**Kick-off: palletizing robot arm for whole layers**

Drinks and cement packers ask us for a floor-standing robot arm that picks up a whole pallet layer and stacks it. Today they lift layers in two halves and lose half of the line's rate. We plan 150 a year.

**The work**
- Payload 700 kg with the gripper, in layers up to 1,200 x 1,000 mm. The layer stays level all the way.
- Reach at least 3,000 mm from the turning axis to the centre of the tool flange. At 2,500 mm the flange face works from 500 to 1,800 mm above the floor.
- Pallets stand all round: a full turn, with no dead sector.
- Half a turn with full load at full reach within 4 s. A quarter turn of the layer at the flange within 1 s.
- Repeatability ±0.5 mm. Three shifts.

**What it meets**
- Tool: ISO 9409-1, six M16 on a 200 mm circle, with a 12 mm pin and a 125 mm centring. A 50 mm vacuum hose passes through the flange.
- Floor: the foundation plates that customers have. Eight M24 anchors on a 984 mm circle, in four pairs 26° apart about the diagonals; two 20 mm locating pins 860 mm apart on one diagonal.
- The control cabinet is a separate project. It can feed up to six electric axes.

**Limits**
- 3,200 kg at most without oil, for the customers' trucks.
- 0 to 45 °C, dust and hosing: IP65.
- ISO 10218-1: the turning axis has a mechanical stop that holds at full load, speed and reach. If the power fails, the load stays up.
- Manufacturing cost below €85,000 without the cabinet.

**Who makes it**
We are a machine builder with our own machining, sheet-metal, paint and assembly shops. Within a day's drive we can buy forgings, mouldings, weldments, gears, heat treatment, extrusions and castings of every kind, and standard drive parts from the catalogue.

The designer's answer:

## What 700 kg at three metres asks

The shoulder lies 420 mm ahead of the turning axis (A1) and 900 mm up. Lower arm and forearm are 1,300 mm each. The flange lies 300 mm ahead of the wrist pivot and 275 mm below it. Stretched out, that reaches 420 + 1,300 + 1,300 + 300 = 3,320 mm. The forearm may rise 10° above level, which brings the flange face to 2,050 mm at 2.5 m out.

Four cases size the robot: the stretched arm with its load, a runaway about A1, a power failure, and the twist when a layer is turned.

## Level without a motor

| Choice | Taken | Rejected | Why it loses |
|---|---|---|---|
| Keeping the layer level | two parallelograms in series | a fifth motor at the wrist | It must hold 700 x 9.81 x 0.3 = 2.1 kN m all the time, and adds a servo axis to the cost. The rods and coupler weigh more than that drive, which I accept |
| Relieving the shoulder (A2) | gas-loaded cylinder | coil spring | From 62 to 89 kN over 255 mm is 0.106 kN/mm, so the spring would be compressed by 840 mm |
| Driving the elbow (A3) | motor and reducer at the elbow | motor at the shoulder, with a push rod | 13 kN m on a 400 mm crank, 20° from flat, puts 95 kN into the rod. It would save only 230 x 9.81 x 1.3 = 2.9 kN m at A2 |

The cost aim decides the first row. The rods also help the drives: the wrist only shifts and never tilts, so the load acts on A2 at 2.6 m, not at 2.9 m.

A parallelogram must not fold flat. The rear cranks point 141° up from the front, and the arm leans back to 120°, so 21° remain. The front cranks point 38° up, and 28° remain. There the upper rod has a lever of 531 x sin 27.7° = 247 mm and carries 2.06 / 0.247 = 8.3 kN from the load.

## Four drives

All reducers are bought cycloidal units that carry their joint on preloaded bearings of their own. That serves the repeatability. Their ratings limit the joints' peak torques; the motors could give more.

| Axis | Motor peak, ratio | Joint rated / peak | Needed |
|---|---|---|---|
| A1 | 150 N m, 225 | 8.8 / 22 kN m | about 12,600 kg m² to 75°/s: 0.75 s at peak |
| A2 | 200 N m, 281 | 15 / 37.8 kN m | about 32 kN m, less 17 from the cylinder |
| A3 | 200 N m, 281 | 12 / 30 kN m | about 13 kN m to hold |
| A6, flange | 50 N m, 109 | 1.5 / 4.6 kN m | 700 x (1.2² + 1.0²) / 12 = 142 kg m²: 0.1 s to 177°/s |

Of the 32 kN m at A2, the load makes 700 x 9.81 x 2.6 = 17.9; the rest is the arm's own weight, estimated. The brakes of A2 and A3 give 125 x 281 = 35 kN m. With the cylinder charged, A2 needs only 15 to 17 of them. If the cylinder has lost its oil, A2 needs 32, and under a tenth in hand on estimated weights doesn't show that the arm stays up. That moment has to be worked out from the final masses before release, and A2 needs a stronger brake if it comes out higher.

## A cylinder that pulls where it is needed

Oil on the rod's side of an 80 mm bore with a 40 mm rod acts on 3,770 mm². It gives 62 kN at 165 bar with the arm upright, and an estimated 89 kN at 237 bar with the arm fully forward. The crank is 204 mm long and nearly in line with the cylinder when the arm is upright, where little help is needed. Fully forward the lever is 191 mm: 89 x 0.191 = 17 kN m.

The oil may reach 280 bar, and a disc bursts at 330. The tube's 7.5 mm wall then bears 33 x 80 / 15 = 176 MPa. The rear pivot pin is overhung, so it tilts under load and gets a spherical roller bearing.

## Stopping after more than a turn

A1 turns ±185°. A block on the column against a fixed nose on the base would leave less than a full turn: 360 - 54 - 39 = 267° at the widths chosen here. So the block takes a loose ring along, whose nose meets a steel tube on the base at 187°.

At top speed, with full load and reach, the robot brings ½ x 12,600 x 1.31² = 10.8 kJ. A 60 x 3 mm tube should fold at about 113 kN over 110 mm and take 12.4 kJ. It is changed after a crash.

## A hollow wrist

The hose needs a clear axis. The A6 motor therefore stands 125 mm ahead of it and drives a hollow reducer through a gear pair; the passage is 60 mm wide. Peak torque twists the wrist pivot by 4.6 kN m, and the upper rod, which pulls 145 mm off its middle, adds 8.3 x 0.145 = 1.2: 5.8 / 0.095 = 61 kN on each of its two taper bearings. That, not the weight, is the pivot's main load. Every kilogram here costs 26 N m at A2, so the bowl is aluminium.

## Materials and processes at 150 a year

| Pieces | Material | Process | What it asks of the shape |
|---|---|---|---|
| Base, column, arms, horn, coupler, rods, cylinder eyes | ductile iron | sand cast, milled | draft of 1° or more, 4 mm of stock on most joint faces, openings that carry the cores |
| Wrist bowl | aluminium A356, T6 | sand cast, milled | 15 mm wall, steel sleeves in the pivot |
| Pivot pins, rod pin sleeves, piston rod | alloy steel 42CrMo4 | turned, ground | plain shanks |
| Tool flange, wrist sleeves, spacers, cable tubes | steel C45 | turned | round blanks |
| Front head, valve block | steel C45 | milled | straight drillings |
| Spur gears | 16MnCr5 | turned, hobbed, hardened | run-out for the hob |
| Drum, connector box, covers, brackets | mild steel S235 | laser cut, bent or rolled | one thickness each |
| Stop ring and block | structural steel S355 | cut from plate | flat outlines |

Patterns for sand pay at this volume; dies for parts of this size don't. Welded arms would need the same machining and stress relief as well. Motors, reducers, bearings, accumulator, seals and buffers are bought.

## Cables through a turning base

Eight cables lie in a loose turn in the pedestal and rise through the hollow A1 reducer, in a plastic-lined tube of 62 mm bore. The 1.5 m between the two grommets that grip them take about 185 / 1.5 = 123° of twist a metre. Conduits then follow the rear rod and coupler, run through the forearm, and cross the wrist in a service loop.

## Assembly and service

The base is anchored first, then come the A1 reducer, column, A2 drive, horn and lower arm. Forearm, elbow drive and coupler go on as one unit, and then the wrist. The rods are pinned next; a screw and a picked shim set each bearing pair, so the forks take no preload. The cylinder is pinned without pressure, then charged. Harness, drum and box come last.

The A1 oil drains behind a hatch in the drum. Each axis has a seat for a zeroing gauge.

## Check against the brief

| Target | Verdict |
|---|---|
| 700 kg, three shifts | held by the brakes with the cylinder charged (35 against 17 kN m); the torques over a working cycle, and from them the life of reducers and bearings, are to be worked out, then continuous duty to be tested, see below |
| Reach 3,000 mm | met: 3,320 mm |
| 500 to 1,800 mm high at 2,500 mm | met: up to 2,050 mm, and down to the floor |
| Layer level | met by geometry; rod lengths to be checked at assembly |
| Full turn | met: 370° |
| Half turn in 4 s | 180 / 75 + 0.75 = 3.2 s with estimated masses; to be tested |
| Quarter turn in 1 s | met: 0.6 s |
| ±0.5 mm | to be tested |
| Tool, 50 mm hose, floor plate | met: six M16 on 200 mm, 12 mm pin, 125 mm centring; 60 mm passage; eight holes for M24 on 984 mm in pairs 26° apart, 20 mm pin bores 860 mm apart |
| 3,200 kg | met: about 2,850 kg |
| 0 to 45 °C | an estimated 275 bar at 55 °C, against 330 at the bursting disc; to be tested. At 0 °C the cylinder gives about 17 x 273 / 293 = 16 kN m, which leaves 16 to A2, over its rated 15 |
| IP65 | to be tested |
| Stop on A1 | missed. With the drive cut off it is 12.4 against 10.8 kJ, estimated; to be tested. A motor that still pushed with all that its servo drive can give would add 22 x 0.31 = 6.8 kJ, which the tube can't take. With a fifth in hand for the estimated masses, it must therefore fold at 1.2 x (10.8 + 6.8) / 0.11 = 192 kN instead of 113; ring, block and posts must be sized anew for that blow and may grow heavier |
| Load stays up without power | held at rest with the cylinder charged: 35 against an estimated 17 kN m at A2, the worst joint; not shown without its oil (32 kN m), see the four drives; how far it sinks when the power fails at speed is to be tested |
| €85,000 | not costed; four motors, sand castings and catalogue drives serve it, but suppliers' prices and our shop hours must be added up before release |

Weak spots that remain:
- Stretched out with full load, A2 must hold 15 to 17 kN m and A3 about 13, both at or over their rated torque. Long waits there belong on the brakes.
- The polyurethane buffers of A2 stop a run at set-up speed only. A sure stop from top speed is missed: it is left to the controller's limits and the brakes. Should those limits fail, the loaded arm could run through its buffers, so a separate safety-rated watch on A2's angle and speed must cut the drive and set the brakes in time. How early has to be worked out, from the brakes' delay and the torque that they have left over the load, and it may cost speed near the ends.
- The controller must also keep the forearm between 10° up and 108° down.

I have put neither the stronger A1 stop nor the watch on A2 into the model that follows, and I won't release it for building until both are settled.

design.py (build123d, millimetres) builds the pieces and their assembly, and ends with product, the parts list, where each made piece names the folder of its shop programs. Its other words: bodies: what moves as one, the first standing still; joins: how the copies of a body hold; joints: a tree, each at 0 in the pose drawn; stops: copies that meet at the end of a range; loops: pins that close a linkage; couples: gears, screws, belts and cables; followers: pushed along until they touch; cables: drawn only; order: each copy with the way it comes from, and how far; show: about six seconds of the product at work; stands: false if it is held, hung or bolted down; mounted: what a wall, door or bench holds; pushed: stays until it is moved on; yearly: how many are made in a year; spec: the ratings, loads, sizes and flows of such a product; drives: what moves each axis; tools: tool points with their payload; unit: two parts of one bought reducer or screw. Part 1 of 5:

FILE: design.py
"""Links are drawn in side view: x forward, y up, z across the robot toward the counterbalance."""
import math
from functools import cache
from typing import NamedTuple

from build123d import *


def spot(r, angle, at=(0, 0)):
    return (at[0] + r * math.cos(math.radians(angle)), at[1] + r * math.sin(math.radians(angle)))


def eased(x, stretch, levels):
    """Goes smoothly from one level to the other over a stretch."""
    share = min(max((x - stretch[0]) / (stretch[1] - stretch[0]), 0), 1)
    return levels[0] + (levels[1] - levels[0]) * (1 - math.cos(math.pi * share)) / 2


def ring(r, count, first=0, at=(0, 0)):
    return [spot(r, first + 360 * k / count, at) for k in range(count)]


def plus(a, b):
    return tuple(p + q for p, q in zip(a, b))


def swung(at, angle):
    """A place, turned about the origin."""
    return plus(spot(at[0], angle), spot(at[1], angle + 90))


def hub(x, y, r):
    return (x, y, r, "hub")


def on_z(z, spots):
    return [(x, y, z) for x, y in spots]


def on_y(y, spots):
    return [(x, y, z) for x, z in spots]


class Cut(NamedTuple):
    """A machined feature, repeated at its places.

    face: a flat of diameter d round an island of diameter other; depth is the stock above it.
    seat: a bore with a lead-in. spigot: a shaft with a lead-in, cleared out to the diameter other.
    bore, drill, ream: plain holes. tap: depth is the thread's, and other its pitch if it is fine.
    groove: round a spigot, with the root d. notch: a cone of 90 degrees, relieved at its tip.
    flank: an upright flat, d wide and other high, that the side of an end mill cuts, which comes from up; depth is its stock.
    """
    kind: str
    places: list
    into: tuple
    d: float
    depth: float
    other: float = 0
    up: tuple = None


class Reducer(NamedTuple):
    """A bought cycloidal reducer. Lengths count back from the output face."""
    name: str
    pins: int
    nose: float
    front: float
    flange: float
    plate: float
    disc: float
    cover: float
    carrier_r: float
    race_r: float
    case_r: float
    bolt_r: float
    flange_r: float
    bolts: int
    bolt: int
    posts: int
    post_r: float
    post_d: float
    reach: float
    tube_r: float = 0
    input_r: float = 0


class Motor(NamedTuple):
    """A bought servomotor with brake and resolver."""
    name: str
    square: float
    length: float
    flange: float
    spigot: float
    bolt_r: float
    bolt: int
    shaft: float
    shaft_length: float
    key: float
    end_screw: int
    cable: float
    plug: int


class Gear(NamedTuple):
    module: float
    teeth: int
    width: float


PX, NX, PY, NY, PZ, NZ = (1, 0, 0), (-1, 0, 0), (0, 1, 0), (0, -1, 0), (0, 0, 1), (0, 0, -1)
ORIGIN = [(0, 0)]
PITCH = {4: 0.7, 5: 0.8, 6: 1, 8: 1.25, 10: 1.5, 12: 1.75, 16: 2, 20: 2.5, 24: 3}
CLEAR = {4: 4.5, 5: 5.5, 6: 6.6, 8: 9, 10: 11, 12: 13.5, 16: 17.5, 20: 22, 24: 26}
DRAFT, STOCK, LEAD_IN = 1.5, 4, 1
CLINCH = {4: 5.4, 5: 6.4}  # holes for self-clinching nuts


def face_groove(at, into, bore):
    """The groove of an O-ring of that bore and 3 thick in a flat face."""
    return Cut("face", [tuple(Vector(at) + Vector(into) * 2.3)], into, bore + 7.4, 2.3, bore - 0.6)


def shaft_groove(r, z, cord):
    """The groove of an O-ring on a shaft, as its root and its two flanks."""
    return r - 0.8 * cord, z, z + 1.32 * cord


def gauge_cuts(axis, at, into, wall=42, up=None):
    """The seat and the thread of a mastering cartridge, and the way of its feeler through the link. The seat is spot-faced, or milled from up."""
    seat = Cut("flank", [at], into, 50, STOCK, 2 * GAUGE_SEAT_R, up) if up else Cut("face", [at], into, 2 * GAUGE_SEAT_R, STOCK + 2)
    return {f"{axis} gauge seat": seat, f"{axis} gauge": Cut("tap", [at], into, GAUGE_THREAD, 14), f"{axis} feeler way": Cut("drill", [at], into, 8, wall)}


def drafted(angle, half=-1):
    """The way into a side face that looks along the angle, on the far half of a casting or on the near."""
    return (*spot(-math.cos(math.radians(DRAFT)), angle), -half * math.sin(math.radians(DRAFT)))


def notch(at, into):
    """The reference that a mastering feeler drops into."""
    return Cut("notch", [at], into, 6, 3.5)


# ---- Axes and pose. The robot is mastered in this pose: each feeler stands over its notch
BASE_TURN, LEAN, DROOP = -26, 11, 9.5
ARM = 1300
ANCHOR = 28  # the floor bolts reach so far under the mounting face
SHOULDER = (420, 900)
ELBOW = spot(ARM, 90 + LEAN, SHOULDER)
WRIST = spot(ARM, -DROOP, ELBOW)
FLANGE_X, FLANGE_Y = 300, -275
REAR_CRANK, FRONT_CRANK = (-615, 495), (420, 325)
ROD_PLANE = -145
CYLINDER_PIVOT, CYLINDER_PLANE = (-455, 755), 320
CRANK = (-40, 200)
CRANK_PIN = spot(math.hypot(*CRANK), 90 + LEAN + math.degrees(math.atan2(CRANK[1], CRANK[0])), SHOULDER)
CYLINDER_LENGTH = math.dist(CYLINDER_PIVOT, CRANK_PIN)
CYLINDER_TILT = math.degrees(math.asin((CRANK_PIN[1] - CYLINDER_PIVOT[1]) / CYLINDER_LENGTH))

# ---- Drives: catalogue sizes
R1 = Reducer("hollow cycloidal reducer 630, 71:1, 22 kNm, with pin holes in its flange", 72, -10, 60, 35, 62, 22, 38, 215, 245, 272, 295, 315, 24, 16, 12, 180, 44, 214, 40, 66)
R2 = Reducer("two-stage cycloidal reducer 600, 281:1, 38 kNm", 56, -10, 60, 35, 62, 21, 38, 190, 218, 243, 270, 300, 30, 20, 3, 125, 100, 285)
R3 = Reducer("two-stage cycloidal reducer 516, 281:1, 30 kNm", 56, -10, 25, 25, 54, 19, 32, 178, 198, 215, 236, 258, 24, 16, 3, 112, 90, 465)
R6 = Reducer("hollow cycloidal reducer 310, 29:1, 4.6 kNm", 30, 16, 53, 20, 41, 15, 24, 98, 115, 131, 143, 155, 16, 10, 8, 80, 18, 125, 35, 52)
BIG = Motor("AC servomotor 8.2 kW, 48 Nm, 150 Nm peak, with shaft seal, 24 V brake of 43 Nm and resolver", 190, 380, 12, 180, 107.5, 12, 38, 80, 10, 12, 20, 40)
LONG = BIG._replace(name="AC servomotor 9 kW, 70 Nm at standstill, 200 Nm peak, 4500 rpm at most, with shaft seal, 24 V brake of 125 Nm and resolver", length=440, plug=58)
SMALL = Motor("AC servomotor 3.3 kW, 16 Nm, 50 Nm peak, with shaft seal, 24 V brake of 22 Nm and resolver", 150, 230, 10, 130, 82.5, 10, 24, 64, 8, 8, 12, 23)
SHOULDER_CABLE = 24  # A2 draws more than A3 from the same motor
PINION_1, WHEEL_1 = Gear(3, 24, 44), Gear(3, 76, 40)
PINION_6, WHEEL_6 = Gear(2.5, 21, 29), Gear(2.5, 79, 25)
BACKLASH, MOTOR_SPIGOT, ECCENTRIC = 0.15, 4, 1.5
MOTOR_1_ANGLE = 160
MOTOR_1 = spot(WHEEL_1.module * (PINION_1.teeth + WHEEL_1.teeth) / 2, MOTOR_1_ANGLE)
MOTOR_6_X = FLANGE_X + WHEEL_6.module * (PINION_6.teeth + WHEEL_6.teeth) / 2
OUTPUT_1, OUTPUT_2, OUTPUT_3, OUTPUT_6 = 340, 175, 230, -250
SEAT_1, SEAT_6 = OUTPUT_1 + R1.front + R1.flange, OUTPUT_6 + R6.front + R6.flange
SEAT_2, SEAT_3 = OUTPUT_2 - R2.front - R2.flange, OUTPUT_3 - R3.front - R3.flange
MOTOR_1_FACE, MOTOR_6_FACE = 630, -66
MOTOR_2_FACE, MOTOR_3_FACE = OUTPUT_2 - R2.reach, OUTPUT_3 - R3.reach
SHOULDER_BOLTS = [spot(r, 90 * k - 15 + a) for k in range(4) for r, angles in ((160, (-30, -15, 0, 15, 30)), (123, (-22.5, 0, 22.5))) for a in angles
                  if math.dist(spot(r, 90 * k - 15 + a), CRANK) > 105]
ELBOW_DOWEL, *ELBOW_BOLTS = ring(163, 24, 180)
FLANGE_BOLTS = ring(78, 12, 15)
DOWEL_2_ANGLE = 30  # a spigot centres each reducer's output, and a diamond pin clocks it
DOWEL_1, DOWEL_2, DOWEL_6 = (R1.post_r, 0), spot(160, DOWEL_2_ANGLE), (78, 0)
DIAMOND_PIN_P6 = {4: 0.015, 10: 0.02, 16: 0.025}  # the oversize of their shanks, which are pressed into H7 holes
DIAMOND_PIN_PLAY = {4: 0.04, 10: 0.1, 16: 0.3}  # the undersize of their heads, which lets them shift toward the spigot and away from it
LIP_SPREAD, SEAL_GRIP = 0.06, 0.8  # of an output seal: the share of its section by which the lip is spread, and the oversize of its rim


def case_bolts(red, at=(0, 0)):
    return ring(red.bolt_r, red.bolts, 180 / red.bolts, at)


def post_ring(red):
    return ring(red.post_r, red.posts, 180 / red.posts)


def motor_bolts(motor, at=(0, 0)):
    return ring(motor.bolt_r, 4, 45, at)


def motor_seal_seat(motor, places, into):
    """The counterbore for an O-ring, 2 thick, round a motor's spigot."""
    return Cut("bore", places, into, motor.spigot + 5.4, 1.5)


def wheel_bolts(red):
    return ring((red.tube_r + 3 + red.input_r) / 2, 6)


OUTPUT_THREADS = {R2: Cut("tap", on_z(0, SHOULDER_BOLTS), NZ, 20, 40), R3: Cut("tap", on_z(0, ELBOW_BOLTS), NZ, 16, 30), R6: Cut("tap", on_z(0, FLANGE_BOLTS), NZ, 10, 20)}
OUTPUT_DOWELS = {red: Cut("ream", on_z(0, [at]), NZ, d, 22) for red, at, d in ((R1, DOWEL_1, 16), (R2, DOWEL_2, 16), (R3, ELBOW_DOWEL, 16), (R6, DOWEL_6, 10))}
INPUT_THREADS = {red: Cut("tap", on_z(-red.reach, wheel_bolts(red)), PZ, d, depth) for red, d, depth in ((R1, 8, 22), (R6, 6, 14))}
DRAIN_1_ANGLE = 30  # on the column
DRAINS = {red: Cut("tap", on_z(z, [spot(red.case_r, -angle)]), (*spot(-1, -angle), 0), d, depth, pitch)
          for red, angle, z, d, depth, pitch in ((R1, DRAIN_1_ANGLE, -26.5, 16, 14, 1.5), (R6, 180, -18, 10, 8, 1))}  # just over the output seal
STOP_DOWEL, STOP_DOWEL_ANGLES = (20, 60), [k * 360 / R1.bolts for k in (-1, 0, 1)]  # between the screws of the A1 case: they take the blow on the stop block
STOP_DOWEL_SEAT, STOP_DOWEL_M6, STOP_DOWEL_SLIP = STOP_DOWEL[1] - R1.flange + 0.5, 0.02, 0.3  # pressed into blind holes of the block; the column's seat shuts them in
PIN_HOLES = {R1: Cut("ream", on_z(-R1.front, [spot(-R1.bolt_r, a) for a in STOP_DOWEL_ANGLES]), NZ, STOP_DOWEL[0] + STOP_DOWEL_SLIP, R1.flange + 1)}  # so wide that any stop block goes onto any reducer

# ---- Pivots
# Each pair of taper bearings is drawn together along its own pin, so the forks have clearance and take no preload:
# on the rods by a screw that pulls a sleeve onto a picked shim, on the wrist by a lock nut that clamps sleeves and cones onto a spacer, which is ground to suit.
EYE, CHEEK_IN, CHEEK_OUT = 35, 40, 67
PIN_D, PIN_FLANGE, PIN_FLANGE_T, PIN_STEP, PIN_NOTCH = 50, 124, 10, (106, 4), (52, 46)
PIN_BOLTS = [spot(40, 45 * k - 112.5) for k in range(6)]
JOURNAL_D, WRIST_JOURNAL_D = 58, 110  # what lies in the cheeks and the ears, and carries the seals
ROD_BEARING, ROD_SEAL = (PIN_D, 80, 20), (JOURNAL_D, 80, 8)  # 32010
WRIST_BEARING, WRIST_SEAL = (100, 140, 25), (WRIST_JOURNAL_D, 140, 12)  # 32920
ELBOW_BEARING, CYLINDER_BEARING = (180, 240, 25), (70, 110, 54)  # RB 18025 and SL04 5014
PIVOT_BEARING = (75, 115, 40)  # spherical roller bearing 24015: the overhung pin at the cylinder's rear tilts by 3.5 mrad, and it allows 8
ROD_RACE, WRIST_RACE = 25, 60
TIP, EAR_IN, EAR_OUT, EAR_R = 76, 83, 130, 95
RETAINER_T, RETAINER_BOLTS = 12, ring(68, 12)
GAUGE_THREAD, NIPPLE_THREAD, PLUG_THREAD = 12, 10, 16
GAUGE_REACH, GAUGE_SEAT_R = 46, 13  # from a cartridge's seat to the face that has the notch: both are machined
CUP_GRIP, RING_PLAY = 0.04, 0.025  # pressed outer rings, which a shoulder backs; rings that slide on and are clamped (H7 and g5)
ROD_SHIM = (40, PIN_D, 0.5)  # DIN 988
GREASE_WAY, GREASE_SLOT = 5, 6
BUFFER, FOREARM_BUFFER = (46, 76, 12), (80, 80, 12)  # diameter, height and thread


def eye_cuts(spots, mid, half, race, bearing, face_d):
    """Two bearing seats back to back, with a shoulder between them."""
    _, d, width = bearing
    return {
        "eye, near face": Cut("face", on_z(mid + half, spots), NZ, face_d, STOCK),
        "eye, near seat": Cut("seat", on_z(mid + half, spots), NZ, d - CUP_GRIP, half - race + width),
        "eye, shoulder": Cut("bore", on_z(mid + race - width, spots), NZ, d - 8, 2 * (race - width) + 1),
        "eye, far face": Cut("face", on_z(mid - half, spots), PZ, face_d, STOCK),
        "eye, far seat": Cut("seat", on_z(mid - half, spots), PZ, d - CUP_GRIP, half - race + width),
    }


# ---- Base
FOOT_HALF, FOOT_CORNER, FOOT_BOLT_R, FOOT_SPREAD, FOOT_SEAT, SOLE, TROUGH = 498, 542, 492, 13, 48, 10, 46
FOOT_ANGLES = [45 + 90 * k + side * FOOT_SPREAD for k in range(4) for side in (-1, 1)]
FOOT_BOLTS = [spot(FOOT_BOLT_R, a) for a in FOOT_ANGLES]
DRUM_R, DRUM_T, DRUM_FOOT, DRUM_TOP, COLLAR_TOP = 430, 3, 82, 466, 108
DRUM_SCREW_ANGLES, DRUM_SCREW_Z = (4, 140), 96
DRUM_RING_Z, DRUM_RING_T, DRUM_RING_R, DRUM_TABS, DRUM_TAB, DRUM_SLOT = 448, 5, 395, (30, 60, 90, 120, 150), 34, 48
DRUM_NOTCH, HARNESS_Z = (55, 115, 215), 165
HATCH_ANGLE, HATCH_Z, HATCH, HATCH_OPENING = DRAIN_1_ANGLE - BASE_TURN, 360, (16.5, 80), (13, 65)  # the A1 drain stands behind it in the mastering pose; half the angle and half the height
HATCH_BOLTS = [(HATCH_ANGLE + side * (HATCH[0] + HATCH_OPENING[0]) / 2, HATCH_Z + level * HATCH_OPENING[1]) for side in (-1, 1) for level in (-1, 1)]
FOOT_DOWELS = ring(430, 2, 45)  # for two locating pins in the foundation
# A1 turns more than once: a block on the column takes a loose ring along, until the ring's nose meets a crush tube on the base at 187 degrees.
# At top speed with 700 kg at full reach the robot brings 10.8 kJ. A tube gives way under 160 kN, folds at 113 kN for 110 mm (12.4 kJ), and is changed after a crash
STOP_BLOCK_R, STOP_BLOCK_HALF, STOP_BLOCK_T = (275, 315), 27, 80  # it sits at the column's rear
TRAIL_SEAT, TRAIL_R, TRAIL_T, TRAIL_Z = 470, 270, 25, 324
NOSE_HALF, NOSE_REACH, NOSE_DRAWN = 19.5, 390, -15  # so wide that a crash only pulls on the ring; it stands with its holes under two case screws
TRAIL_SWING = 187 - 180 + STOP_BLOCK_HALF + NOSE_HALF
CRUSH_D, CRUSH_WALL, CRUSH_LENGTH, CRUSH_PLUG_T, CRUSH_SEAT = 60, 3, 170, 6, (55, 10)
CRUSH_X, CRUSH_Z, CRUSH_SKEW = 350, 337, 9  # the nose stands square to the tube at half of the stroke
POST_ANGLES = {side: side * (TRAIL_SWING + NOSE_HALF + CRUSH_SKEW) for side in (-1, 1)}
POST_FACE = CRUSH_LENGTH + 2 * CRUSH_PLUG_T - (CRUSH_X - CRUSH_D / 2 + 1) * math.tan(math.radians(CRUSH_SKEW))
POST = [(306, -STOCK, 8), (386, -STOCK, 6), (372, 30, 60), (338, 84, 14), (256, 74, 14)]  # radial, and back from its face
POST_TOP, POST_WEB, POST_WEB_TOP, POST_WEB_ANGLE = 372, 58, 295, 29
POST_HOLES, POST_HOLE_R = [swung((324, side * (POST_FACE + 42)), angle) for side, angle in POST_ANGLES.items()], (27, 19)  # cored through, from the sole to the top
CRUSH_SEATS = [(on_z(CRUSH_Z, [swung((CRUSH_X, side * POST_FACE), angle)]), (*spot(side, angle + 90), 0)) for side, angle in POST_ANGLES.items()]
GAUGE_1, GAUGE_1_SEAT = (356, 150), 491  # the notch of A1 has a post of its own, which no crash bends
GAUGE_POST_TOP = GAUGE_1_SEAT - GAUGE_REACH
BOX_FLOOR, BOX_HALF, BOX_BACK, BOX_FRONT, BOX_FLOOR_END, BOX_KNEE, BOX_TOP, BOX_T = 45, 220, -598, -374, -440, 212, 314, 3
BOX_BOLTS = [(-458, y) for y in (-150, -60, 60, 150)]
TUBE_COLLAR, CARRIER_SEALS = 6, {"inner": 140, "outer": 410}  # O-rings on both sides of the carrier's screws
PEDESTAL_WINDOW, HARNESS_GROMMET_X = (2 * DRUM_NOTCH[0] + 10, DRUM_NOTCH[2] - DRUM_NOTCH[1] + 10, 25), (-250, -226)
POWER_LANES = [spot(18, 163), spot(10, 39), spot(18, 276), spot(22, 219)]  # the cables' places in the A1 tube
RESOLVER_LANES, SIGNAL_D = [spot(24, a) for a in (117, 90, 321, 348)], 8
BASE_LANES = list(zip(POWER_LANES + RESOLVER_LANES, [BIG.cable, SHOULDER_CABLE, LONG.cable, SMALL.cable] + [SIGNAL_D] * 4))
BASE_CUTS = {
    "feet": Cut("face", on_z(0, FOOT_BOLTS), PZ, 80, STOCK),
    "dowel pads": Cut("face", on_z(0, FOOT_DOWELS), PZ, 56, STOCK),
    "locating bores": Cut("ream", on_z(0, FOOT_DOWELS), PZ, 20, 30),
    "floor bolt holes": Cut("bore", on_z(FOOT_SEAT, FOOT_BOLTS), NZ, CLEAR[24], FOOT_SEAT + 0.5),
    "floor bolt seats": Cut("face", on_z(FOOT_SEAT, FOOT_BOLTS), NZ, 50, STOCK),
    "deck": Cut("face", on_z(OUTPUT_1 + 5, ORIGIN), NZ, 490, STOCK, 400),
    "reducer recess": Cut("seat", on_z(OUTPUT_1 + 5, ORIGIN), NZ, 2 * R1.carrier_r + 0.04, 5),
    "tube recess": Cut("seat", on_z(OUTPUT_1, ORIGIN), NZ, 110.1, TUBE_COLLAR),
    **{f"{name} O-ring groove": face_groove((0, 0, OUTPUT_1), NZ, bore) for name, bore in CARRIER_SEALS.items()},
    "reducer threads": Cut("tap", on_z(OUTPUT_1, post_ring(R1)), NZ, 20, 35),
    "reducer dowel": Cut("ream", on_z(OUTPUT_1, [DOWEL_1]), NZ, 16, 20),
    "trailing stop's seat": Cut("spigot", on_z(OUTPUT_1 + 5, ORIGIN), NZ, TRAIL_SEAT, OUTPUT_1 + 5 - TRAIL_Z, 512),
    "post top": Cut("face", on_z(GAUGE_POST_TOP, [spot(*GAUGE_1)]), NZ, 50, STOCK),
    "A1 notch": notch((*spot(*GAUGE_1), GAUGE_POST_TOP), NZ),
    **{f"tube seat {k}": Cut("flank", *seat, 110, STOCK + 2, 2 * (POST_TOP + 1 - CRUSH_Z), PZ) for k, seat in enumerate(CRUSH_SEATS, 1)},
    **{f"tube thread {k}": Cut("tap", *seat, 12, 23) for k, seat in enumerate(CRUSH_SEATS, 1)},
    "trough outlet": Cut("drill", on_z(TROUGH, [spot(CRUSH_X, HATCH_ANGLE)]), NZ, 12, TROUGH - SOLE + 1),
    "drum collar": Cut("spigot", on_z(COLLAR_TOP, ORIGIN), NZ, 2 * (DRUM_R - DRUM_T), COLLAR_TOP - DRUM_FOOT, 2 * DRUM_R + 36),
    "box threads": Cut("tap", on_z(BOX_FLOOR, BOX_BOLTS), NZ, 8, 16),
    **{f"drum thread {a}": Cut("tap", on_z(DRUM_SCREW_Z, [spot(DRUM_R - DRUM_T, a)]), (*spot(-1, a), 0), 6, 15) for b in DRUM_SCREW_ANGLES for a in (b, -b)},
}
BOX_PAD = ((-520, -BOX_HALF - 8), (BOX_FLOOR_END + 4, BOX_HALF + 8))

# ---- Connector box, and the hood over the converter board
BOX_RIDGE = BOX_BACK + BOX_TOP - BOX_KNEE
SLOPE = Plane(((BOX_BACK + BOX_RIDGE) / 2, 0, (BOX_KNEE + BOX_TOP) / 2), x_dir=NY, z_dir=(-1, 0, 1))
BOX_LIP, BOX_LIP_X = 26, (-488, -405)
PLATE_TOP_BOLTS = [(x, side * (BOX_HALF - 17)) for x in (-475, -420) for side in (-1, 1)]
PLATE_BACK_BOLTS = [(y, BOX_FLOOR + 17) for y in (-170, 0, 170)]
POWER_SOCKETS, POWER_CUTOUT, POWER_BOLTS = [(-76, 160), (76, 160)], (112, 35), [(u, v) for u in (-65, 65) for v in (-16, 16)]  # size 24 B
DATA_SOCKET, DATA_D, EARTH_STUD = (0, 100), 25, (150, 100)
GAUGE_SOCKET, GAUGE_SOCKET_D = (-150, 100), 16  # for the mastering tool
HOOD, HOOD_T, HOOD_CORNER, HOOD_POSTS = (400, 126, 85), 2, 4.5, [(-175, 0), (175, 0)]  # the sealant in the hood's four corners is not drawn
GASKET, HOOD_RISE = (9, 3), 2  # foam tape, squeezed by a third
POST_LENGTH = HOOD_RISE + HOOD[2] - HOOD_T
BOARD, BOARD_X, BOARD_RISE, BOARD_HOLES = (180, 90, 1.6), -50, 12, [(x, y) for x in (-83, 83) for y in (-38, 38)]
BOARD_PLUGS = [(-57, 30), (-19, 30), (19, 30), (57, 30), (57, -30), (33, -30)]
GROMMET, GROMMET_D, GROMMET_LANES = (115, 0), 56, [spot(15, a) for a in (150, 90, 30, 330, 210, 270)]

# ---- Column
RIM_R, RIM_Y, RIM_GAP = 440, 472, (-240, 70)
WALL, FAR_WALL, BOSS_FACE = 200, -104, 262
BAY = (-287, 170)
RIM_PADS, RIM_PAD_Y = (-105, 105), 510
BUFFERS = [((686, 680), 56), (spot(345, 139, SHOULDER), 42)]
BUFFER_Z = 150
STRIKER, STRIKER_Z = (320, 378, -16.3, 5.8), 125  # on the lower arm, as radii and angles: it meets the buffers half a degree past the range of A2, well before the rear rod meets anything
GAUGE_2 = (350, -5)  # radius, and angle on the lower arm
EAR_ANGLE = 90 + LEAN + GAUGE_2[1]
PIVOT_SEAT = 115
GRIP_T, GRIP_WIDTH, GRIP_D, GRIP_BOLTS = 4, 84, 66, [(-25, -74), (25, -74)]  # the bracket that holds the cables over the A1 tube
GRIP_PATH = [(-86, 0, 0), (-52, 0, GRIP_T), (-52, 56, GRIP_T), (44, 56, 0)]
GRIP_TOP = GRIP_PATH[-1][1] + GRIP_T
FIN = ((-392, 640), (-384, 545), (-368, 545), (-345, 600))
HORN_REAR_FOOT = (-770, -130)
HORN_BOLTS = ring(38, 4, 45, HORN_REAR_FOOT) + [spot(270, a) for a in (142, 153, 167, 178)]
HORN_DOWELS = [HORN_REAR_FOOT, spot(270, 160)]
MOTOR_DECK, MOTOR_DECK_X = ((-239, -149), (56, 88)), -92
RIB, RIB_HIGH, RIB_HOLES = ((-356, 628), -37), 26, (0, 24, 48, 108)  # its first hole, and the way that it runs
SKIN_ROWS, SKIN_STEP = 38, 20
DOME_RADII = (352, 330, 317, 313, 308, 297, 270, 214, 142, 82, 34)  # row by row from the rim up
DOME_BLEND, WALL_BEND = (20, 130), (-90, 370)  # the breadth of the blend between dome and wall at the rear and the front; from where to where the wall swings in to the shoulder
SKIN_STATIONS = (-620, -500, -400, *range(-330, 371, 35), 440, 540, 660, 820)
# The nose. Rows: x, then from and to in height, and from and to across
NOSE_ROWS = [(410, 588, 680, 0, 66), (460, 592, 690, 14, 86), (510, 597, 705, 28, 120), (560, 601, 725, 42, 158), (610, 609, 745, 56, 184), (650, 619, 750, 73, 194), (680, 631, 742, 93, 194),
             (704, 645, 722, 116, 186), (718, 658, 696, 136, 167)]
COLUMN_CUTS = {
    "A1 seat": Cut("face", on_y(SEAT_1, ORIGIN), PY, 656, STOCK, 520),
    "A1 bore": Cut("seat", on_y(SEAT_1, ORIGIN), PY, 2 * R1.case_r + 0.04, 26),
    "A1 threads": Cut("tap", on_y(SEAT_1, case_bolts(R1)), PY, R1.bolt, 30),
    "A1 motor bore": Cut("seat", on_y(MOTOR_1_FACE, [(MOTOR_1[0], -MOTOR_1[1])]), NY, BIG.spigot + 0.04, 12),
    "A1 motor O-ring": motor_seal_seat(BIG, on_y(MOTOR_1_FACE, [(MOTOR_1[0], -MOTOR_1[1])]), NY),
    "tube seal": Cut("seat", on_y(MOTOR_1_FACE, ORIGIN), NY, 100, 11),
    "A1 motor threads": Cut("tap", on_y(MOTOR_1_FACE, motor_bolts(BIG, (MOTOR_1[0], -MOTOR_1[1]))), NY, BIG.bolt, 21),
    "A2 seat": Cut("face", on_z(SEAT_2, [SHOULDER]), NZ, 606, STOCK, 464),
    "A2 bore": Cut("seat", on_z(SEAT_2, [SHOULDER]), NZ, 2 * R2.case_r + 0.04, 26),
    "A2 threads": Cut("tap", on_z(SEAT_2, case_bolts(R2, SHOULDER)), NZ, R2.bolt, 40),
    "pivot face": Cut("face", on_z(BOSS_FACE, [CYLINDER_PIVOT]), NZ, 130, STOCK),
    "pivot bore": Cut("seat", on_z(BOSS_FACE, [CYLINDER_PIVOT]), NZ, PIVOT_BEARING[0], PIVOT_SEAT),
    "pivot thread": Cut("tap", on_z(BOSS_FACE - PIVOT_SEAT, [CYLINDER_PIVOT]), NZ, 16, 36),
    "rib threads": Cut("tap", on_z(WALL + RIB_HIGH, [spot(along, RIB[1], RIB[0]) for along in RIB_HOLES]), NZ, 8, 16),
    "A2 motor pad": Cut("face", on_z(MOTOR_2_FACE, [SHOULDER]), PZ, 280, STOCK, 160),
    "horn bosses": Cut("face", on_z(MOTOR_2_FACE, [plus(SHOULDER, p) for p in HORN_BOLTS[4:] + HORN_DOWELS[1:]]), PZ, 52, STOCK),
    "A2 oil seats": Cut("face", on_z(MOTOR_2_FACE, ring(205, 2, 90, SHOULDER)), PZ, 40, STOCK),
    "A2 motor bore": Cut("seat", on_z(MOTOR_2_FACE, [SHOULDER]), PZ, BIG.spigot + 0.04, 12),
    "A2 motor O-ring": motor_seal_seat(LONG, on_z(MOTOR_2_FACE, [SHOULDER]), PZ),
    "A2 motor threads": Cut("tap", on_z(MOTOR_2_FACE, motor_bolts(BIG, SHOULDER)), PZ, BIG.bolt, 21),
    "horn pad": Cut("face", on_z(MOTOR_2_FACE, [plus(SHOULDER, HORN_REAR_FOOT)]), PZ, 136, STOCK),
    "horn threads": Cut("tap", on_z(MOTOR_2_FACE, [plus(SHOULDER, p) for p in HORN_BOLTS]), PZ, 20, 35),
    "horn dowels": Cut("ream", on_z(MOTOR_2_FACE, [plus(SHOULDER, p) for p in HORN_DOWELS]), PZ, 16, 20),
    "A2 oil holes": Cut("tap", on_z(MOTOR_2_FACE, ring(205, 2, 90, SHOULDER)), PZ, PLUG_THREAD, 36, 1.5),
    "A1 oil hole": Cut("tap", on_y(MOTOR_1_FACE, [(-130, 72)]), NY, PLUG_THREAD, 36, 1.5),
    "pad threads": Cut("tap", on_y(RIM_PAD_Y, [(x, side * z) for side in (1, -1) for x in RIM_PADS for z in (368, 402)]), NY, 12, 20),  # for a pair of fork pockets or lifting brackets
    "bracket threads": Cut("tap", on_y(MOTOR_1_FACE, [(x, -y) for x, y in GRIP_BOLTS]), NY, 8, 16),
    **gauge_cuts("A1", *on_y(GAUGE_1_SEAT, [spot(GAUGE_1[0], -GAUGE_1[1] - BASE_TURN)]), NY, 24),
    **gauge_cuts("A2", (*spot(GAUGE_2[0], EAR_ANGLE, SHOULDER), STRIKER_Z - GAUGE_REACH), PZ),
    **{f"buffer thread {k + 1}": Cut("tap", [(*at, BUFFER_Z)], drafted(a, 1), BUFFER[2], 22) for k, (at, a) in enumerate(BUFFERS)},
}

# ---- Rod horn and coupler, drawn about the plane of the rods
PLATE = 31
HORN_WEB, COUPLER_WEB, HORN_PARTING, COUPLER_PARTING = -10, 11, -20, 20
CLAMP_REACH, CLAMP_RISE, CLAMP_WIDTH = 25, 36, 24
CONDUIT_D, WRIST_CONDUIT_D = 42, 28
ROD_LANES = {"A3 power": ((6.5, 0), LONG.cable), "A6 power": ((-10.5, 0), SMALL.cable), "A3 resolver": ((-4.5, -11), SIGNAL_D), "A6 resolver": ((-4.5, 11), SIGNAL_D)}  # in the conduits
WRIST_LANES = {"A6 power": ((-5, 0), SMALL.cable), "A6 resolver": ((7, 0), SIGNAL_D)}
BRACKET_T, BRACKET_BOLTS = 10, [(-692, 205), (-668, 216)]
BRACKET_CLAMP, HORN_CLAMP = ((-603, 207), 275), ((-577, 360), 275)
COUPLER_CLAMPS = [((-358, 449), 152), ((-190, 300), 120)]
HORN_PADS = [(HORN_REAR_FOOT, 58)] + [(p, 24) for p in HORN_BOLTS[4:]]
HORN_CUTS = {
    **eye_cuts([REAR_CRANK], 0, EYE, ROD_RACE, ROD_BEARING, 116),
    "rear foot, near": Cut("face", on_z(EYE, [HORN_REAR_FOOT]), NZ, 122, STOCK),
    "rear foot, far": Cut("face", on_z(-EYE, [HORN_REAR_FOOT]), PZ, 122, STOCK),
    "front foot, near": Cut("face", on_z(EYE, HORN_BOLTS[4:]), NZ, 54, STOCK),
    "front foot, far": Cut("face", on_z(-EYE, HORN_BOLTS[4:]), PZ, 54, STOCK),
    "screw holes": Cut("drill", on_z(EYE, HORN_BOLTS), NZ, CLEAR[20], 2 * EYE + 1),
    "dowels": Cut("ream", on_z(EYE, HORN_DOWELS), NZ, 16, 24),
    "bracket threads": Cut("tap", on_z(-PLATE, BRACKET_BOLTS), PZ, 8, 24),
    "clamp thread": Cut("tap", on_z(-PLATE, HORN_CLAMP[:1]), PZ, 8, 13),
}
BRACKET_HOLES = [Cut("drill", on_z(BRACKET_T, BRACKET_BOLTS), NZ, CLEAR[8], BRACKET_T + 1), Cut("tap", on_z(0, BRACKET_CLAMP[:1]), PZ, 8, BRACKET_T + 3)]
CLAMP_RING_BOLTS, CLAMP_RING_T, CLAMP_RING_GAP = ring(133, 12), 12, 0.2  # the bearing stands proud by the gap, so that the ring squeezes it
# The coupler stays level, so two pads on its edges catch the forearm's buffers, in the plane of its bearing.
# A squeezed buffer still keeps the upper rod off wrist and coupler
FOREARM_STOPS = {1: (12, 27), -1: (-110, 171)}  # the forearm's slope, and the angle of the pad's face
STOP_R = {1: 275, -1: 225}  # the rear pad and its buffer lie close to the hub, and leave the rear rod room while A2 runs into its rear buffer
STOP_PAD, STOP_Z, STOP_WIDTH, STOP_LUG_T = 70, ELBOW_BEARING[2] / 2 - EYE, FOREARM_BUFFER[0] + 6, 62
COUPLER_CUTS = {
    **eye_cuts([REAR_CRANK, FRONT_CRANK], 0, EYE, ROD_RACE, ROD_BEARING, 116),
    "hub face": Cut("face", on_z(CLAMP_RING_GAP - EYE, ORIGIN), PZ, 310, STOCK + CLAMP_RING_GAP, 200),
    "hub seat": Cut("seat", on_z(CLAMP_RING_GAP - EYE, ORIGIN), PZ, ELBOW_BEARING[1] + RING_PLAY, ELBOW_BEARING[2] - CLAMP_RING_GAP),
    "ring threads": Cut("tap", on_z(CLAMP_RING_GAP - EYE, CLAMP_RING_BOLTS), PZ, 8, 16),
    "clamp threads": Cut("tap", on_z(-PLATE, [at for at, _ in COUPLER_CLAMPS]), PZ, 8, 16),
}

# ---- Rods; the pins go in from +z
ROD_EYE_R, ROD_SIDE, UPPER_ROD_NECK = 70, 65, (90, 40, 150)
ROD_ENDS = [(0, 0), (ARM, 0)]
ROD_CLAMPS = [((x, 8), 0) for x in (380, 680, 980)]
ROD_CUTS = {
    "flange faces": Cut("face", on_z(CHEEK_OUT, ROD_ENDS), NZ, 134, STOCK),
    "pin bores": Cut("seat", on_z(CHEEK_OUT, ROD_ENDS), NZ, JOURNAL_D, 2 * CHEEK_OUT),
    "pin threads": Cut("tap", on_z(CHEEK_OUT, PIN_BOLTS + [(ARM - x, y) for x, y in PIN_BOLTS]), NZ, 10, 19),
}
REAR_ROD_CUTS = {**ROD_CUTS, "clamp threads": Cut("tap", on_z(-ROD_SIDE - 3, [at for at, _ in ROD_CLAMPS]), PZ, 8, 16)}
NIPPLE_X, NIPPLE_Z = 8, -52  # the pivots without a nipple are packed with grease for life
NIPPLE = [(ARM - NIPPLE_X, 2 - ROD_EYE_R, NIPPLE_Z)]
UPPER_ROD_CUTS = {**ROD_CUTS, "nipple seat": Cut("face", NIPPLE, PY, 20, STOCK), "nipple": Cut("tap", NIPPLE, PY, NIPPLE_THREAD, 10, 1), "grease way": Cut("drill", NIPPLE, PY, GREASE_WAY, 43)}

# ---- Lower arm. Rows: x, then level and crown of the back and of the face
HUB_R, HEAD_R, LUG_R, ARM_PARTING, ARM_WALL = 262, 218, 90, 250, 22
ARM_ROWS = [(-300, 222, 3, 432, 5), (-110, 222, 3, 432, 5), (80, 222, 3, 432, 6), (270, 220, 8, 427, 22), (460, 208, 30, 410, 66), (650, 200, 50, 391, 100),
            (840, 204, 46, 371, 92), (1030, 226, 16, 354, 38), (1220, 233, 2, 347, 8), (1410, 233, 2, 346, 5), (1600, 233, 2, 346, 5)]
HUB_FLOOR, HUB_STEP, HEAD_FLOOR, CAP_D = 225, 200, 260, 260
HUB_STEP_EDGE = [(-285, -209, 14), (-85, -25, 28), (-73, 38, 40), (-2, 108, 14)]  # the floor is cut down under the sweep of the piston rod
STEP_BOLTS = [at for at in SHOULDER_BOLTS if at[0] < HUB_STEP_EDGE[1][0] and at[1] > 2 * HUB_STEP_EDGE[1][1]]
NEAR_LUG_R, FAR_LUG_R, FAR_LUG_TIP = 72, 62, (-46, 98, 6)
CAP_FLANGE, CAP_PLAY = (272, 4), 0.2  # the cap goes in from behind, and its flange is shut in between the arm and the reducer
FORK, CRANK_CORE = 58.5, CYLINDER_BEARING[0] - 4  # the rod eye floats by half a millimetre to each side; the rear eye locates the cylinder
ARM_HOLES, ARM_BACK_HOLES, ARM_HOLE_D = [(422, 0), (937, 0)], [(x, -12) for x in (478, 882)], 70
ARM_BOSSES = [((581, side * 74), 398) for side in (-1, 1)] + [((733, side * 74), 384) for side in (-1, 1)]
ARM_PADS = [((322, 0), 428), ((1028, 0), 358)]
ARM_LUGS = [spot(262, -94), spot(310, 68)]
CRANK_PIN_FLANGE, CRANK_PIN_SEAT, CRANK_FLOOR, CRANK_PIN_BOLTS = (106, 8), 408, 220, ring(45, 6, 30)
UNDERSIDE, UNDERSIDE_R = -67.3, 269  # the forearm's lower edge at its root: the way that it faces, and its distance from the elbow at the level of the buffer
FOLD_WAY, FOLD_Z, FOLD_ROOT = UNDERSIDE - 152, 114, 228  # a third forearm buffer, behind the lower arm, meets that edge when A3 is folded by 152 degrees
FOLD_SEAT = plus((ARM, 0), swung((UNDERSIDE_R + FOREARM_BUFFER[1], 180), FOLD_WAY))
GAUGE_3_ANGLE, GAUGE_3_Z, NOTCH_3_R = 150, 122, 282  # the notch is on a pad, so that the feeler clears the forearm's edge, also with the buffer squeezed
ARM_CUTS = {
    "shoulder face": Cut("face", on_z(OUTPUT_2 - 6, ORIGIN), PZ, 420, STOCK, 350),
    "shoulder recess": Cut("seat", on_z(OUTPUT_2 - 6, ORIGIN), PZ, 2 * R2.carrier_r + 0.04, 6),
    "shoulder dowel": Cut("ream", on_z(OUTPUT_2, [DOWEL_2]), PZ, 16, 20),
    "shoulder holes": Cut("drill", on_z(OUTPUT_2, SHOULDER_BOLTS), PZ, CLEAR[20], HUB_FLOOR - OUTPUT_2 + 3),
    "shoulder seats": Cut("face", on_z(HUB_FLOOR, [at for at in SHOULDER_BOLTS if at not in STEP_BOLTS]), NZ, 33, STOCK),
    "step seats": Cut("face", on_z(HUB_STEP, STEP_BOLTS), NZ, 33, STOCK),
    "elbow face": Cut("face", on_z(OUTPUT_3 - 5, [(ARM, 0)]), PZ, 400, STOCK, 330),
    "elbow recess": Cut("seat", on_z(OUTPUT_3 - 5, [(ARM, 0)]), PZ, 2 * R3.carrier_r + 0.04, 5),
    "elbow floor": Cut("face", on_z(HEAD_FLOOR, [(ARM, 0)]), NZ, 356, STOCK, 230),
    "cap recess": Cut("bore", on_z(OUTPUT_3, [(ARM, 0)]), PZ, CAP_FLANGE[0] + 1, CAP_FLANGE[1] + CAP_PLAY),
    "cap bore": Cut("seat", on_z(OUTPUT_3 + CAP_FLANGE[1] + CAP_PLAY, [(ARM, 0)]), PZ, CAP_D, HEAD_FLOOR - OUTPUT_3 - CAP_FLANGE[1] + 1),
    "cap mouth": Cut("seat", on_z(HEAD_FLOOR, [(ARM, 0)]), NZ, CAP_D, 2 * LEAD_IN),
    "elbow holes": Cut("drill", on_z(OUTPUT_3, [plus((ARM, 0), p) for p in ELBOW_BOLTS]), PZ, CLEAR[16], HEAD_FLOOR - OUTPUT_3 + 5),
    "elbow dowel": Cut("ream", on_z(OUTPUT_3, [plus((ARM, 0), ELBOW_DOWEL)]), PZ, 16, HEAD_FLOOR - OUTPUT_3 + 5),
    "pin recess": Cut("bore", on_z(434, [CRANK]), NZ, CRANK_PIN_FLANGE[0] + 2, 434 - CRANK_PIN_SEAT),
    "pin bores": Cut("seat", on_z(CRANK_PIN_SEAT, [CRANK]), NZ, CYLINDER_BEARING[0], CRANK_PIN_SEAT - CRANK_FLOOR),
    "near lug": Cut("face", on_z(CYLINDER_PLANE + FORK, [CRANK]), PZ, 94, STOCK),
    "far lug": Cut("face", on_z(CYLINDER_PLANE - FORK, [CRANK]), NZ, 94, STOCK),
    "pin threads": Cut("tap", on_z(CRANK_PIN_SEAT, [plus(CRANK, p) for p in CRANK_PIN_BOLTS]), NZ, 8, 15),
    **{f"boss thread {k + 1}": Cut("tap", [(*at, z)], NZ, 10, 10) for k, (at, z) in enumerate(ARM_BOSSES)},
    "buffer thread": Cut("tap", [(*FOLD_SEAT, FOLD_Z)], drafted(FOLD_WAY + 180), FOREARM_BUFFER[2], 22),
    "striker": Cut("face", on_z(STRIKER_Z, [spot(*GAUGE_2)]), PZ, 150, STOCK),
    "A2 notch": notch((*spot(*GAUGE_2), STRIKER_Z), PZ),
    **gauge_cuts("A3", (*spot(NOTCH_3_R + GAUGE_REACH, GAUGE_3_ANGLE, (ARM, 0)), GAUGE_3_Z), (*spot(-1, GAUGE_3_ANGLE), 0), up=NZ),
}

# ---- Forearm. Rows: x, level and crown of the far and of the near side, height of the crown's middle
ROOT_R, FOREARM_WALL, FOREARM_BACK = 270, 15, -70
FOREARM_ROWS = [(-300, -70, 2, 176, 2, 0), (-130, -70, 2, 176, 2, 0), (40, -70, 2, 176, 2, 0), (210, -70, 4, 175, 4, 0), (380, -72, 15, 150, 25, 20), (550, -74, 40, 116, 60, 36),
                (720, -76, 60, 98, 80, 32), (890, -76, 68, 87, 80, 22), (1060, -75, 70, 79, 75, 12), (1230, -72, 60, 73, 60, 2), (1400, -71, 50, 71, 50, 0)]
WINDOWS = [((456, 45), 112, 45), ((1043, 13), 63, 31)]
FOREARM_BOSSES = [((457, 109), 138), ((449, -19), 140), ((560, 126), 116), ((1041, 56), 84), ((1044, -30), 84), ((181, 219), 180), ((222, 177), 180)]
FOREARM_LUGS = [((-15, 268), 94, 172), ((332, 205), 76, 143)]
LUG_THREADS = [plus(FOREARM_LUGS[0][0], swung((12, y), FOREARM_LUGS[0][1])) for y in (-26, 26)]
HUB_SHOULDER = ROD_PLANE - EYE + ELBOW_BEARING[2]
HUB_END = ROD_PLANE - EYE + 1
HUB_SHOULDER_D = 195  # as the RB 18025 asks: it bears on the inner ring only
MOTOR_FLANGE_BOLTS = ring(70, 8, 22.5)
FOREARM_OIL = ring(210, 2, 90)
STOP_LUGS = {side: angle - slope for side, (slope, angle) in FOREARM_STOPS.items()}  # the angles of the buffers' tips; each stands square on the drafted face of its lug

STOP_LUG_Z, STOP_LUG_END = ROD_PLANE + STOP_Z, ROD_PLANE + STOP_Z - STOP_WIDTH / 2
FOREARM_BUFFER_SEATS = [((*swung((STOP_R[side], -side * FOREARM_BUFFER[1]), angle), STOP_LUG_Z), drafted(angle + side * 90)) for side, angle in STOP_LUGS.items()]
FOREARM_CLAMP = (swung((STOP_R[1], -FOREARM_BUFFER[1] - STOP_LUG_T / 2), STOP_LUGS[1]), 28)  # on the end of the upper lug
FOREARM_LOOP_LUG = (1110, 13, -95)  # the screw of the holder at the small window
NOTCH_3_ANGLE = GAUGE_3_ANGLE + 90 + LEAN + DROOP
NOTCH_3 = ((*spot(NOTCH_3_R, NOTCH_3_ANGLE), GAUGE_3_Z), (*spot(-1, NOTCH_3_ANGLE), 0))
FOREARM_CUTS = {
    "A3 seat": Cut("face", on_z(SEAT_3, ORIGIN), NZ, 530, STOCK, 410),
    "A3 bore": Cut("seat", on_z(SEAT_3, ORIGIN), NZ, 2 * R3.case_r + 0.04, 26),
    "A3 threads": Cut("tap", on_z(SEAT_3, case_bolts(R3)), NZ, R3.bolt, 30),
    **eye_cuts([(ARM, 0)], 0, TIP, WRIST_RACE, WRIST_BEARING, 176),
    "hub end": Cut("face", on_z(HUB_END, ORIGIN), PZ, 220, STOCK, 80),
    "hub spigot": Cut("spigot", on_z(HUB_END, ORIGIN), PZ, ELBOW_BEARING[0] - RING_PLAY, HUB_SHOULDER - HUB_END, 222),
    "hub shoulder": Cut("spigot", on_z(HUB_SHOULDER, ORIGIN), PZ, HUB_SHOULDER_D, 5, 237),
    "hub bore": Cut("seat", on_z(HUB_END, ORIGIN), PZ, 100, 12),
    "hub threads": Cut("tap", on_z(HUB_END, MOTOR_FLANGE_BOLTS), PZ, 12, 23),
    "oil seats": Cut("face", on_z(FOREARM_BACK - 2, FOREARM_OIL), PZ, 40, STOCK),
    "oil holes": Cut("tap", on_z(FOREARM_BACK - 2, FOREARM_OIL), PZ, PLUG_THREAD, 32, 1.5),
    "A3 notch pad": Cut("flank", [NOTCH_3[0]], NOTCH_3[1], 50, STOCK, 2 * GAUGE_SEAT_R, PZ),
    "A3 notch": notch(*NOTCH_3),
    **{f"buffer thread {k}": Cut("tap", [at], into, FOREARM_BUFFER[2], 22) for k, (at, into) in enumerate(FOREARM_BUFFER_SEATS, 1)},
    "clamp thread": Cut("tap", on_z(STOP_LUG_END, FOREARM_CLAMP[:1]), PZ, 8, 16),
    "loop thread": Cut("tap", [FOREARM_LOOP_LUG], drafted(180), 8, 16),
    "boss threads of the lug": Cut("tap", on_z(FOREARM_LUGS[0][2], LUG_THREADS), NZ, 8, 10),
    **{f"boss thread {k + 1}": Cut("tap", [(*at, z)], NZ, 8, 10) for k, (at, z) in enumerate(FOREARM_BOSSES)},
}

# ---- Wrist. Rows: height, half width and where it is reached, reach of the front and of the rear, and the rear corner
BOWL_ROWS = [(-190, 157, 300, 480, 142, (220, 139)), (-170, 159, 306, 500, 139, (196, 135)), (-150, 163, 318, 520, 126, (154, 132)), (-130, 167, 330, 538, 98, (110, 124)), (-110, 171, 340, 554, 58, (66, 112)),
             (-88, 174, 346, 569, 26, (32, 102)), *[(y, half, 350, front, 18, (24, 100)) for y, half, front in ((-60, 177, 585), (-24, 179, 601), (20, 180, 615), (70, 180, 625), (125, 180, 631), (185, 180, 636), (250, 180, 640))]]
# The middle of the rolled rim, from the near ear round the front and under the horn to the far ear; its height, and its width on the near side, at the horn and at its end
BOWL_RIM = [(40, 50, 105), (140, 36, 132), (255, 21, 157), (370, 14, 165), (474, 18, 146), (555, 42, 103), (599, 86, 47), (611, 135, -14), (586, 180, -73), (536, 215, -114), (464, 230, -140), (370, 222, -153),
            (265, 182, -149), (150, 120, -131), (36, 46, -105)]
BOWL_RIM_HIGH, BOWL_RIM_WIDTHS = 48, (36, 58, 36)
BOWL_HORN, BOWL_HORN_HALF = [(190, 142, 0), (400, 220, 0), (560, 208, 0), (500, 268, 70), hub(*FRONT_CRANK, 66), (290, 212, 200)], 25
BOWL_WALL, DECK_6 = 15, -98
BOWL_PADS = [([(166, -22), (166, -84)], 160), ([(420, -24), (420, -84)], 183), ([(353, -24)], 185)]
WRIST_DECK = ((252, -80), (510, 80))
GAUGE_6 = (FLANGE_X - R6.tube_r - GAUGE_REACH, -45)  # it feels the cable tube, which turns with the flange
CABLE_HOLE, CABLE_HOLE_D, CABLE_HOLE_Z = (268, 5), 62, -186
BOWL_LOOP_LUG = (*plus(CABLE_HOLE, (44, 0)), CABLE_HOLE_Z - 20)  # the screw of the holder over the cable hole
WRIST_NIPPLE_Z = 96
WRIST_NIPPLES = on_y(1 - EAR_R, [(0, WRIST_NIPPLE_Z), (0, -WRIST_NIPPLE_Z)])
WRIST_CUTS = {
    "A6 seat": Cut("face", on_y(SEAT_6, [(FLANGE_X, 0)]), PY, 404, 2 * STOCK, 240),
    "A6 bore": Cut("seat", on_y(SEAT_6, [(FLANGE_X, 0)]), PY, 2 * R6.case_r + 0.04, 26),
    "A6 threads": Cut("tap", on_y(SEAT_6, case_bolts(R6, (FLANGE_X, 0))), PY, R6.bolt, 28),
    "motor bore": Cut("seat", on_y(MOTOR_6_FACE, [(MOTOR_6_X, 0)]), NY, SMALL.spigot + 0.04, 12),
    "motor O-ring": motor_seal_seat(SMALL, on_y(MOTOR_6_FACE, [(MOTOR_6_X, 0)]), NY),
    "tube seal": Cut("seat", on_y(MOTOR_6_FACE, [(FLANGE_X, 0)]), NY, 90, 11),
    "motor threads": Cut("tap", on_y(MOTOR_6_FACE, motor_bolts(SMALL, (MOTOR_6_X, 0))), NY, SMALL.bolt, 23),
    "oil hole": Cut("tap", on_y(MOTOR_6_FACE, [(FLANGE_X - 32, 64)]), NY, PLUG_THREAD, 36, 1.5),
    "near ear": Cut("face", on_z(EAR_OUT, ORIGIN), NZ, 178, STOCK),
    "near ear bore": Cut("seat", on_z(EAR_OUT, ORIGIN), NZ, WRIST_JOURNAL_D, EAR_OUT - EAR_IN + 1),
    "near ear threads": Cut("tap", on_z(EAR_OUT, RETAINER_BOLTS), NZ, 10, 22),
    "far ear": Cut("face", on_z(3 - EAR_OUT, ORIGIN), PZ, 178, 2 * STOCK),  # the lock nut stands clear of it
    "far ear bore": Cut("seat", on_z(3 - EAR_OUT, ORIGIN), PZ, WRIST_JOURNAL_D, EAR_OUT - EAR_IN - 2),
    **eye_cuts([FRONT_CRANK], ROD_PLANE, EYE, ROD_RACE, ROD_BEARING, 116),
    "nipple seats": Cut("face", WRIST_NIPPLES, PY, 20, STOCK),
    "nipples": Cut("tap", WRIST_NIPPLES, PY, NIPPLE_THREAD, 10, 1),
    "grease ways": Cut("drill", WRIST_NIPPLES, PY, GREASE_WAY, 41),
    **gauge_cuts("A6", (*GAUGE_6, 0), PX, 30, PY),
    "cable hole": Cut("seat", on_z(CABLE_HOLE_Z, [CABLE_HOLE]), PZ, CABLE_HOLE_D, 42),
    "loop thread": Cut("tap", [BOWL_LOOP_LUG], drafted(180), 8, 18),
    **{f"pad threads {k + 1}": Cut("tap", on_z(z, spots), NZ, 10, 10) for k, (spots, z) in enumerate(BOWL_PADS)},
}

# ---- Counterbalance, drawn along x from its rear pivot
# Oil on the rod's side pulls the lower arm back. The nitrogen is charged to 150 bar and the oil to 165 bar with the arm upright, at 20 C.
# As a real gas it reaches 237 bar and 89 kN with the arm fully forward, and 275 bar and 104 kN at 55 C; the disc bursts at 330 bar.
# The piston has 9 degrees of A2 in hand when the front buffer is met.
BORE, TUBE_D, PISTON_ROD_D, PISTON_LENGTH, ROD_THREAD = 80, 95, 40, 46, (30, 32)
HEAD_HALF, REAR_HEAD_X, FRONT_HEAD, REAR_EYE_R = 55, 122, (442, 530), 70
TUBE_RECESS, TUBE_SPIGOT = 18, 14  # the tube stands in the rear head, and the front head's spigot in the tube
TIE_RODS, TIE_D, TIE_LENGTH, TIE_THREAD = [(y, z) for y in (-42, 42) for z in (-42, 42)], 12, 447, 28
TIE_WASHER, TIE_CLIP_X = (13, 20, 2), 178
EYE_R, EYE_NECK, EYE_HALF, PISTON_ROD = 90, 108, 40, 422
EYE_CORE, HEAD_CORE = 96, 104
HEAD_NIPPLE_ANGLE = -74  # on the flank of the rear head, over the groove in the bearing's outer ring
HEAD_NIPPLE = (on_z(0, [spot(REAR_EYE_R + 1, HEAD_NIPPLE_ANGLE)]), (*spot(-1, HEAD_NIPPLE_ANGLE), 0))
BOOT_R, BOOT_BORE, BOOT_FOLDS = 48, 50, 16  # a hexagonal bellows, which opens with the rod from 40 to 340
CUFF_D, CUFF_LENGTH, CUFF_WALL, CUFF_BAND = 62, 9, 2.5, (0.8, 7)  # its cuffs are clamped on the nose of the front head and the neck of the eye
BOOT_END = (76, 10, 1)  # its end wall, the room into which that folds back, and the wall's thickness
BOOT_VENT_D, BOOT_VENTS = 6, (0, -60)  # it breathes through two screened vents on its far side
HEAD_NOSE = FRONT_HEAD[1] + CUFF_LENGTH
OIL_ROOM, GLAND, BUSH, WIPER = 40, (PISTON_ROD_D, 50, 10), (PISTON_ROD_D, 44, 30), (PISTON_ROD_D, 50, 7)
GLAND_LIP, GLAND_PLAY = (44, 3), 1  # the rod seal snaps into a closed groove: bore and width of the lip on its oil side, and its end play
GLAND_X, BUSH_X = FRONT_HEAD[0] + OIL_ROOM + GLAND_LIP[1] + GLAND_PLAY, HEAD_NOSE - WIPER[2] - 3 - BUSH[2]
ACCUMULATOR_STUD, BONDED_SEAL = 18, (27.7, 36, 2)  # M27 x 2 with a flat shoulder, in a spot-faced port to ISO 9974-1
SPIGOT_GROOVE, BACK_UP = (FRONT_HEAD[0] + 3, 4), (BORE - 4.8, BORE, 1.4)  # start and width for the O-ring, and the ring behind it
PORT_X, BLOCK, BLOCK_TOP, ACCUMULATOR_Y = 478, (458, 518, 32), 200, 150
BLOCK_BOLTS = [(x, z) for x in (BLOCK[0] + 9, BLOCK[1] - 9) for z in (-23, 23)]
FITTINGS = [(88, 20, 17), (143, 12, 15), (176, 12, 15)]  # height, thread and its depth
ACCUMULATOR = (178, 12, 385)
STRAP_T, STRAP_WIDTH, STRAP_FOOT = 4, 50, REAR_EYE_R + 2
STRAP_PATH = [(-48, STRAP_FOOT, 0), (4, STRAP_FOOT, 4), (4, 248, 50), (462, 248, 6), (BLOCK[1], 210, 6), (BLOCK[1], 160, 0)]
STRAP_FOOT_BOLTS, STRAP_END_BOLTS = [(-28, -13), (-28, 13)], [(178, -11), (178, 11)]
CLIP = (3.5, 2.6)  # the groove of a snap ring SB: by how much it is wider than the bore, and its width


def cylinder_eye_cuts(half, bearing):
    _, d, width = bearing
    return {
        "eye face": Cut("face", on_z(half, ORIGIN), NZ, 130, STOCK),
        "bearing seat": Cut("seat", on_z(half, ORIGIN), NZ, d - CUP_GRIP, half + width / 2),
        "clip groove": Cut("bore", on_z(width / 2 + CLIP[1], ORIGIN), NZ, d + CLIP[0], CLIP[1]),
    }


REAR_HEAD_CUTS = {
    **cylinder_eye_cuts(HEAD_HALF, PIVOT_BEARING),
    "nipple": Cut("tap", *HEAD_NIPPLE, NIPPLE_THREAD, 8.5, 1),
    "grease way": Cut("drill", *HEAD_NIPPLE, GREASE_WAY, 16),
    "tube face": Cut("face", [(REAR_HEAD_X, 0, 0)], NX, 170, 2 * STOCK),
    "tube recess": Cut("seat", [(REAR_HEAD_X, 0, 0)], NX, TUBE_D + 0.1, TUBE_RECESS),
    "tie threads": Cut("tap", [(REAR_HEAD_X, *p) for p in TIE_RODS], NX, TIE_D, 26),
    "air way": Cut("drill", [(REAR_HEAD_X - TUBE_RECESS, -25, 0)], NX, 6, 10),
    "breather seat": Cut("face", [(96, -HEAD_HALF, 0)], PY, 24, STOCK),
    "breather": Cut("tap", [(96, -HEAD_HALF, 0)], PY, NIPPLE_THREAD, 30, 1),
    "strap seat": Cut("face", on_y(STRAP_FOOT, [(-25, 0)]), NY, 84, 2 * STOCK),
    "strap threads": Cut("tap", on_y(STRAP_FOOT, STRAP_FOOT_BOLTS), NY, 8, 15),
}
ROD_EYE_CUTS = {
    **cylinder_eye_cuts(EYE_HALF, CYLINDER_BEARING),
    "neck face": Cut("face", [(-EYE_NECK, 0, 0)], PX, 72, 2 * STOCK),
    "rod thread": Cut("tap", [(-EYE_NECK, 0, 0)], PX, ROD_THREAD[0], ROD_THREAD[1] + 4, 2),
}
FRONT_HEAD_CUTS = {
    "tube spigot": Cut("spigot", [(FRONT_HEAD[0], 0, 0)], PX, BORE - 0.06, TUBE_SPIGOT, 160),
    "O-ring groove": Cut("groove", [(SPIGOT_GROOVE[0], 0, 0)], PX, BACK_UP[0], SPIGOT_GROOVE[1] + BACK_UP[2]),
    "oil room": Cut("bore", [(FRONT_HEAD[0], 0, 0)], PX, 60, OIL_ROOM),
    "lip before the seal": Cut("seat", [(FRONT_HEAD[0] + OIL_ROOM, 0, 0)], PX, GLAND_LIP[0], GLAND_LIP[1] + GLAND_PLAY + GLAND[2]),
    "rod seal groove": Cut("bore", [(GLAND_X - GLAND_PLAY, 0, 0)], PX, GLAND[1], GLAND_PLAY + GLAND[2]),
    "land behind the seal": Cut("bore", [(GLAND_X + GLAND[2], 0, 0)], PX, PISTON_ROD_D + 0.3, BUSH_X - GLAND_X - GLAND[2] + 1),
    "tie holes": Cut("drill", [(FRONT_HEAD[0] + TUBE_SPIGOT, *p) for p in TIE_RODS], PX, CLEAR[TIE_D], FRONT_HEAD[1] - FRONT_HEAD[0] - TUBE_SPIGOT + 1),
    "nose": Cut("spigot", [(HEAD_NOSE, 0, 0)], NX, CUFF_D, CUFF_LENGTH, 160),
    "wiper": Cut("seat", [(HEAD_NOSE, 0, 0)], NX, *WIPER[1:]),
    "guide bush": Cut("seat", [(HEAD_NOSE - WIPER[2], 0, 0)], NX, BUSH[1], HEAD_NOSE - WIPER[2] - BUSH_X),
    "port": Cut("bore", [(PORT_X, HEAD_HALF, 0)], NY, 12, 26),
    "block threads": Cut("tap", on_y(HEAD_HALF, BLOCK_BOLTS), NY, 8, 18),
    "gauge port": Cut("tap", [(PORT_X, 0, HEAD_HALF)], NZ, 14, 23, 1.5),
}
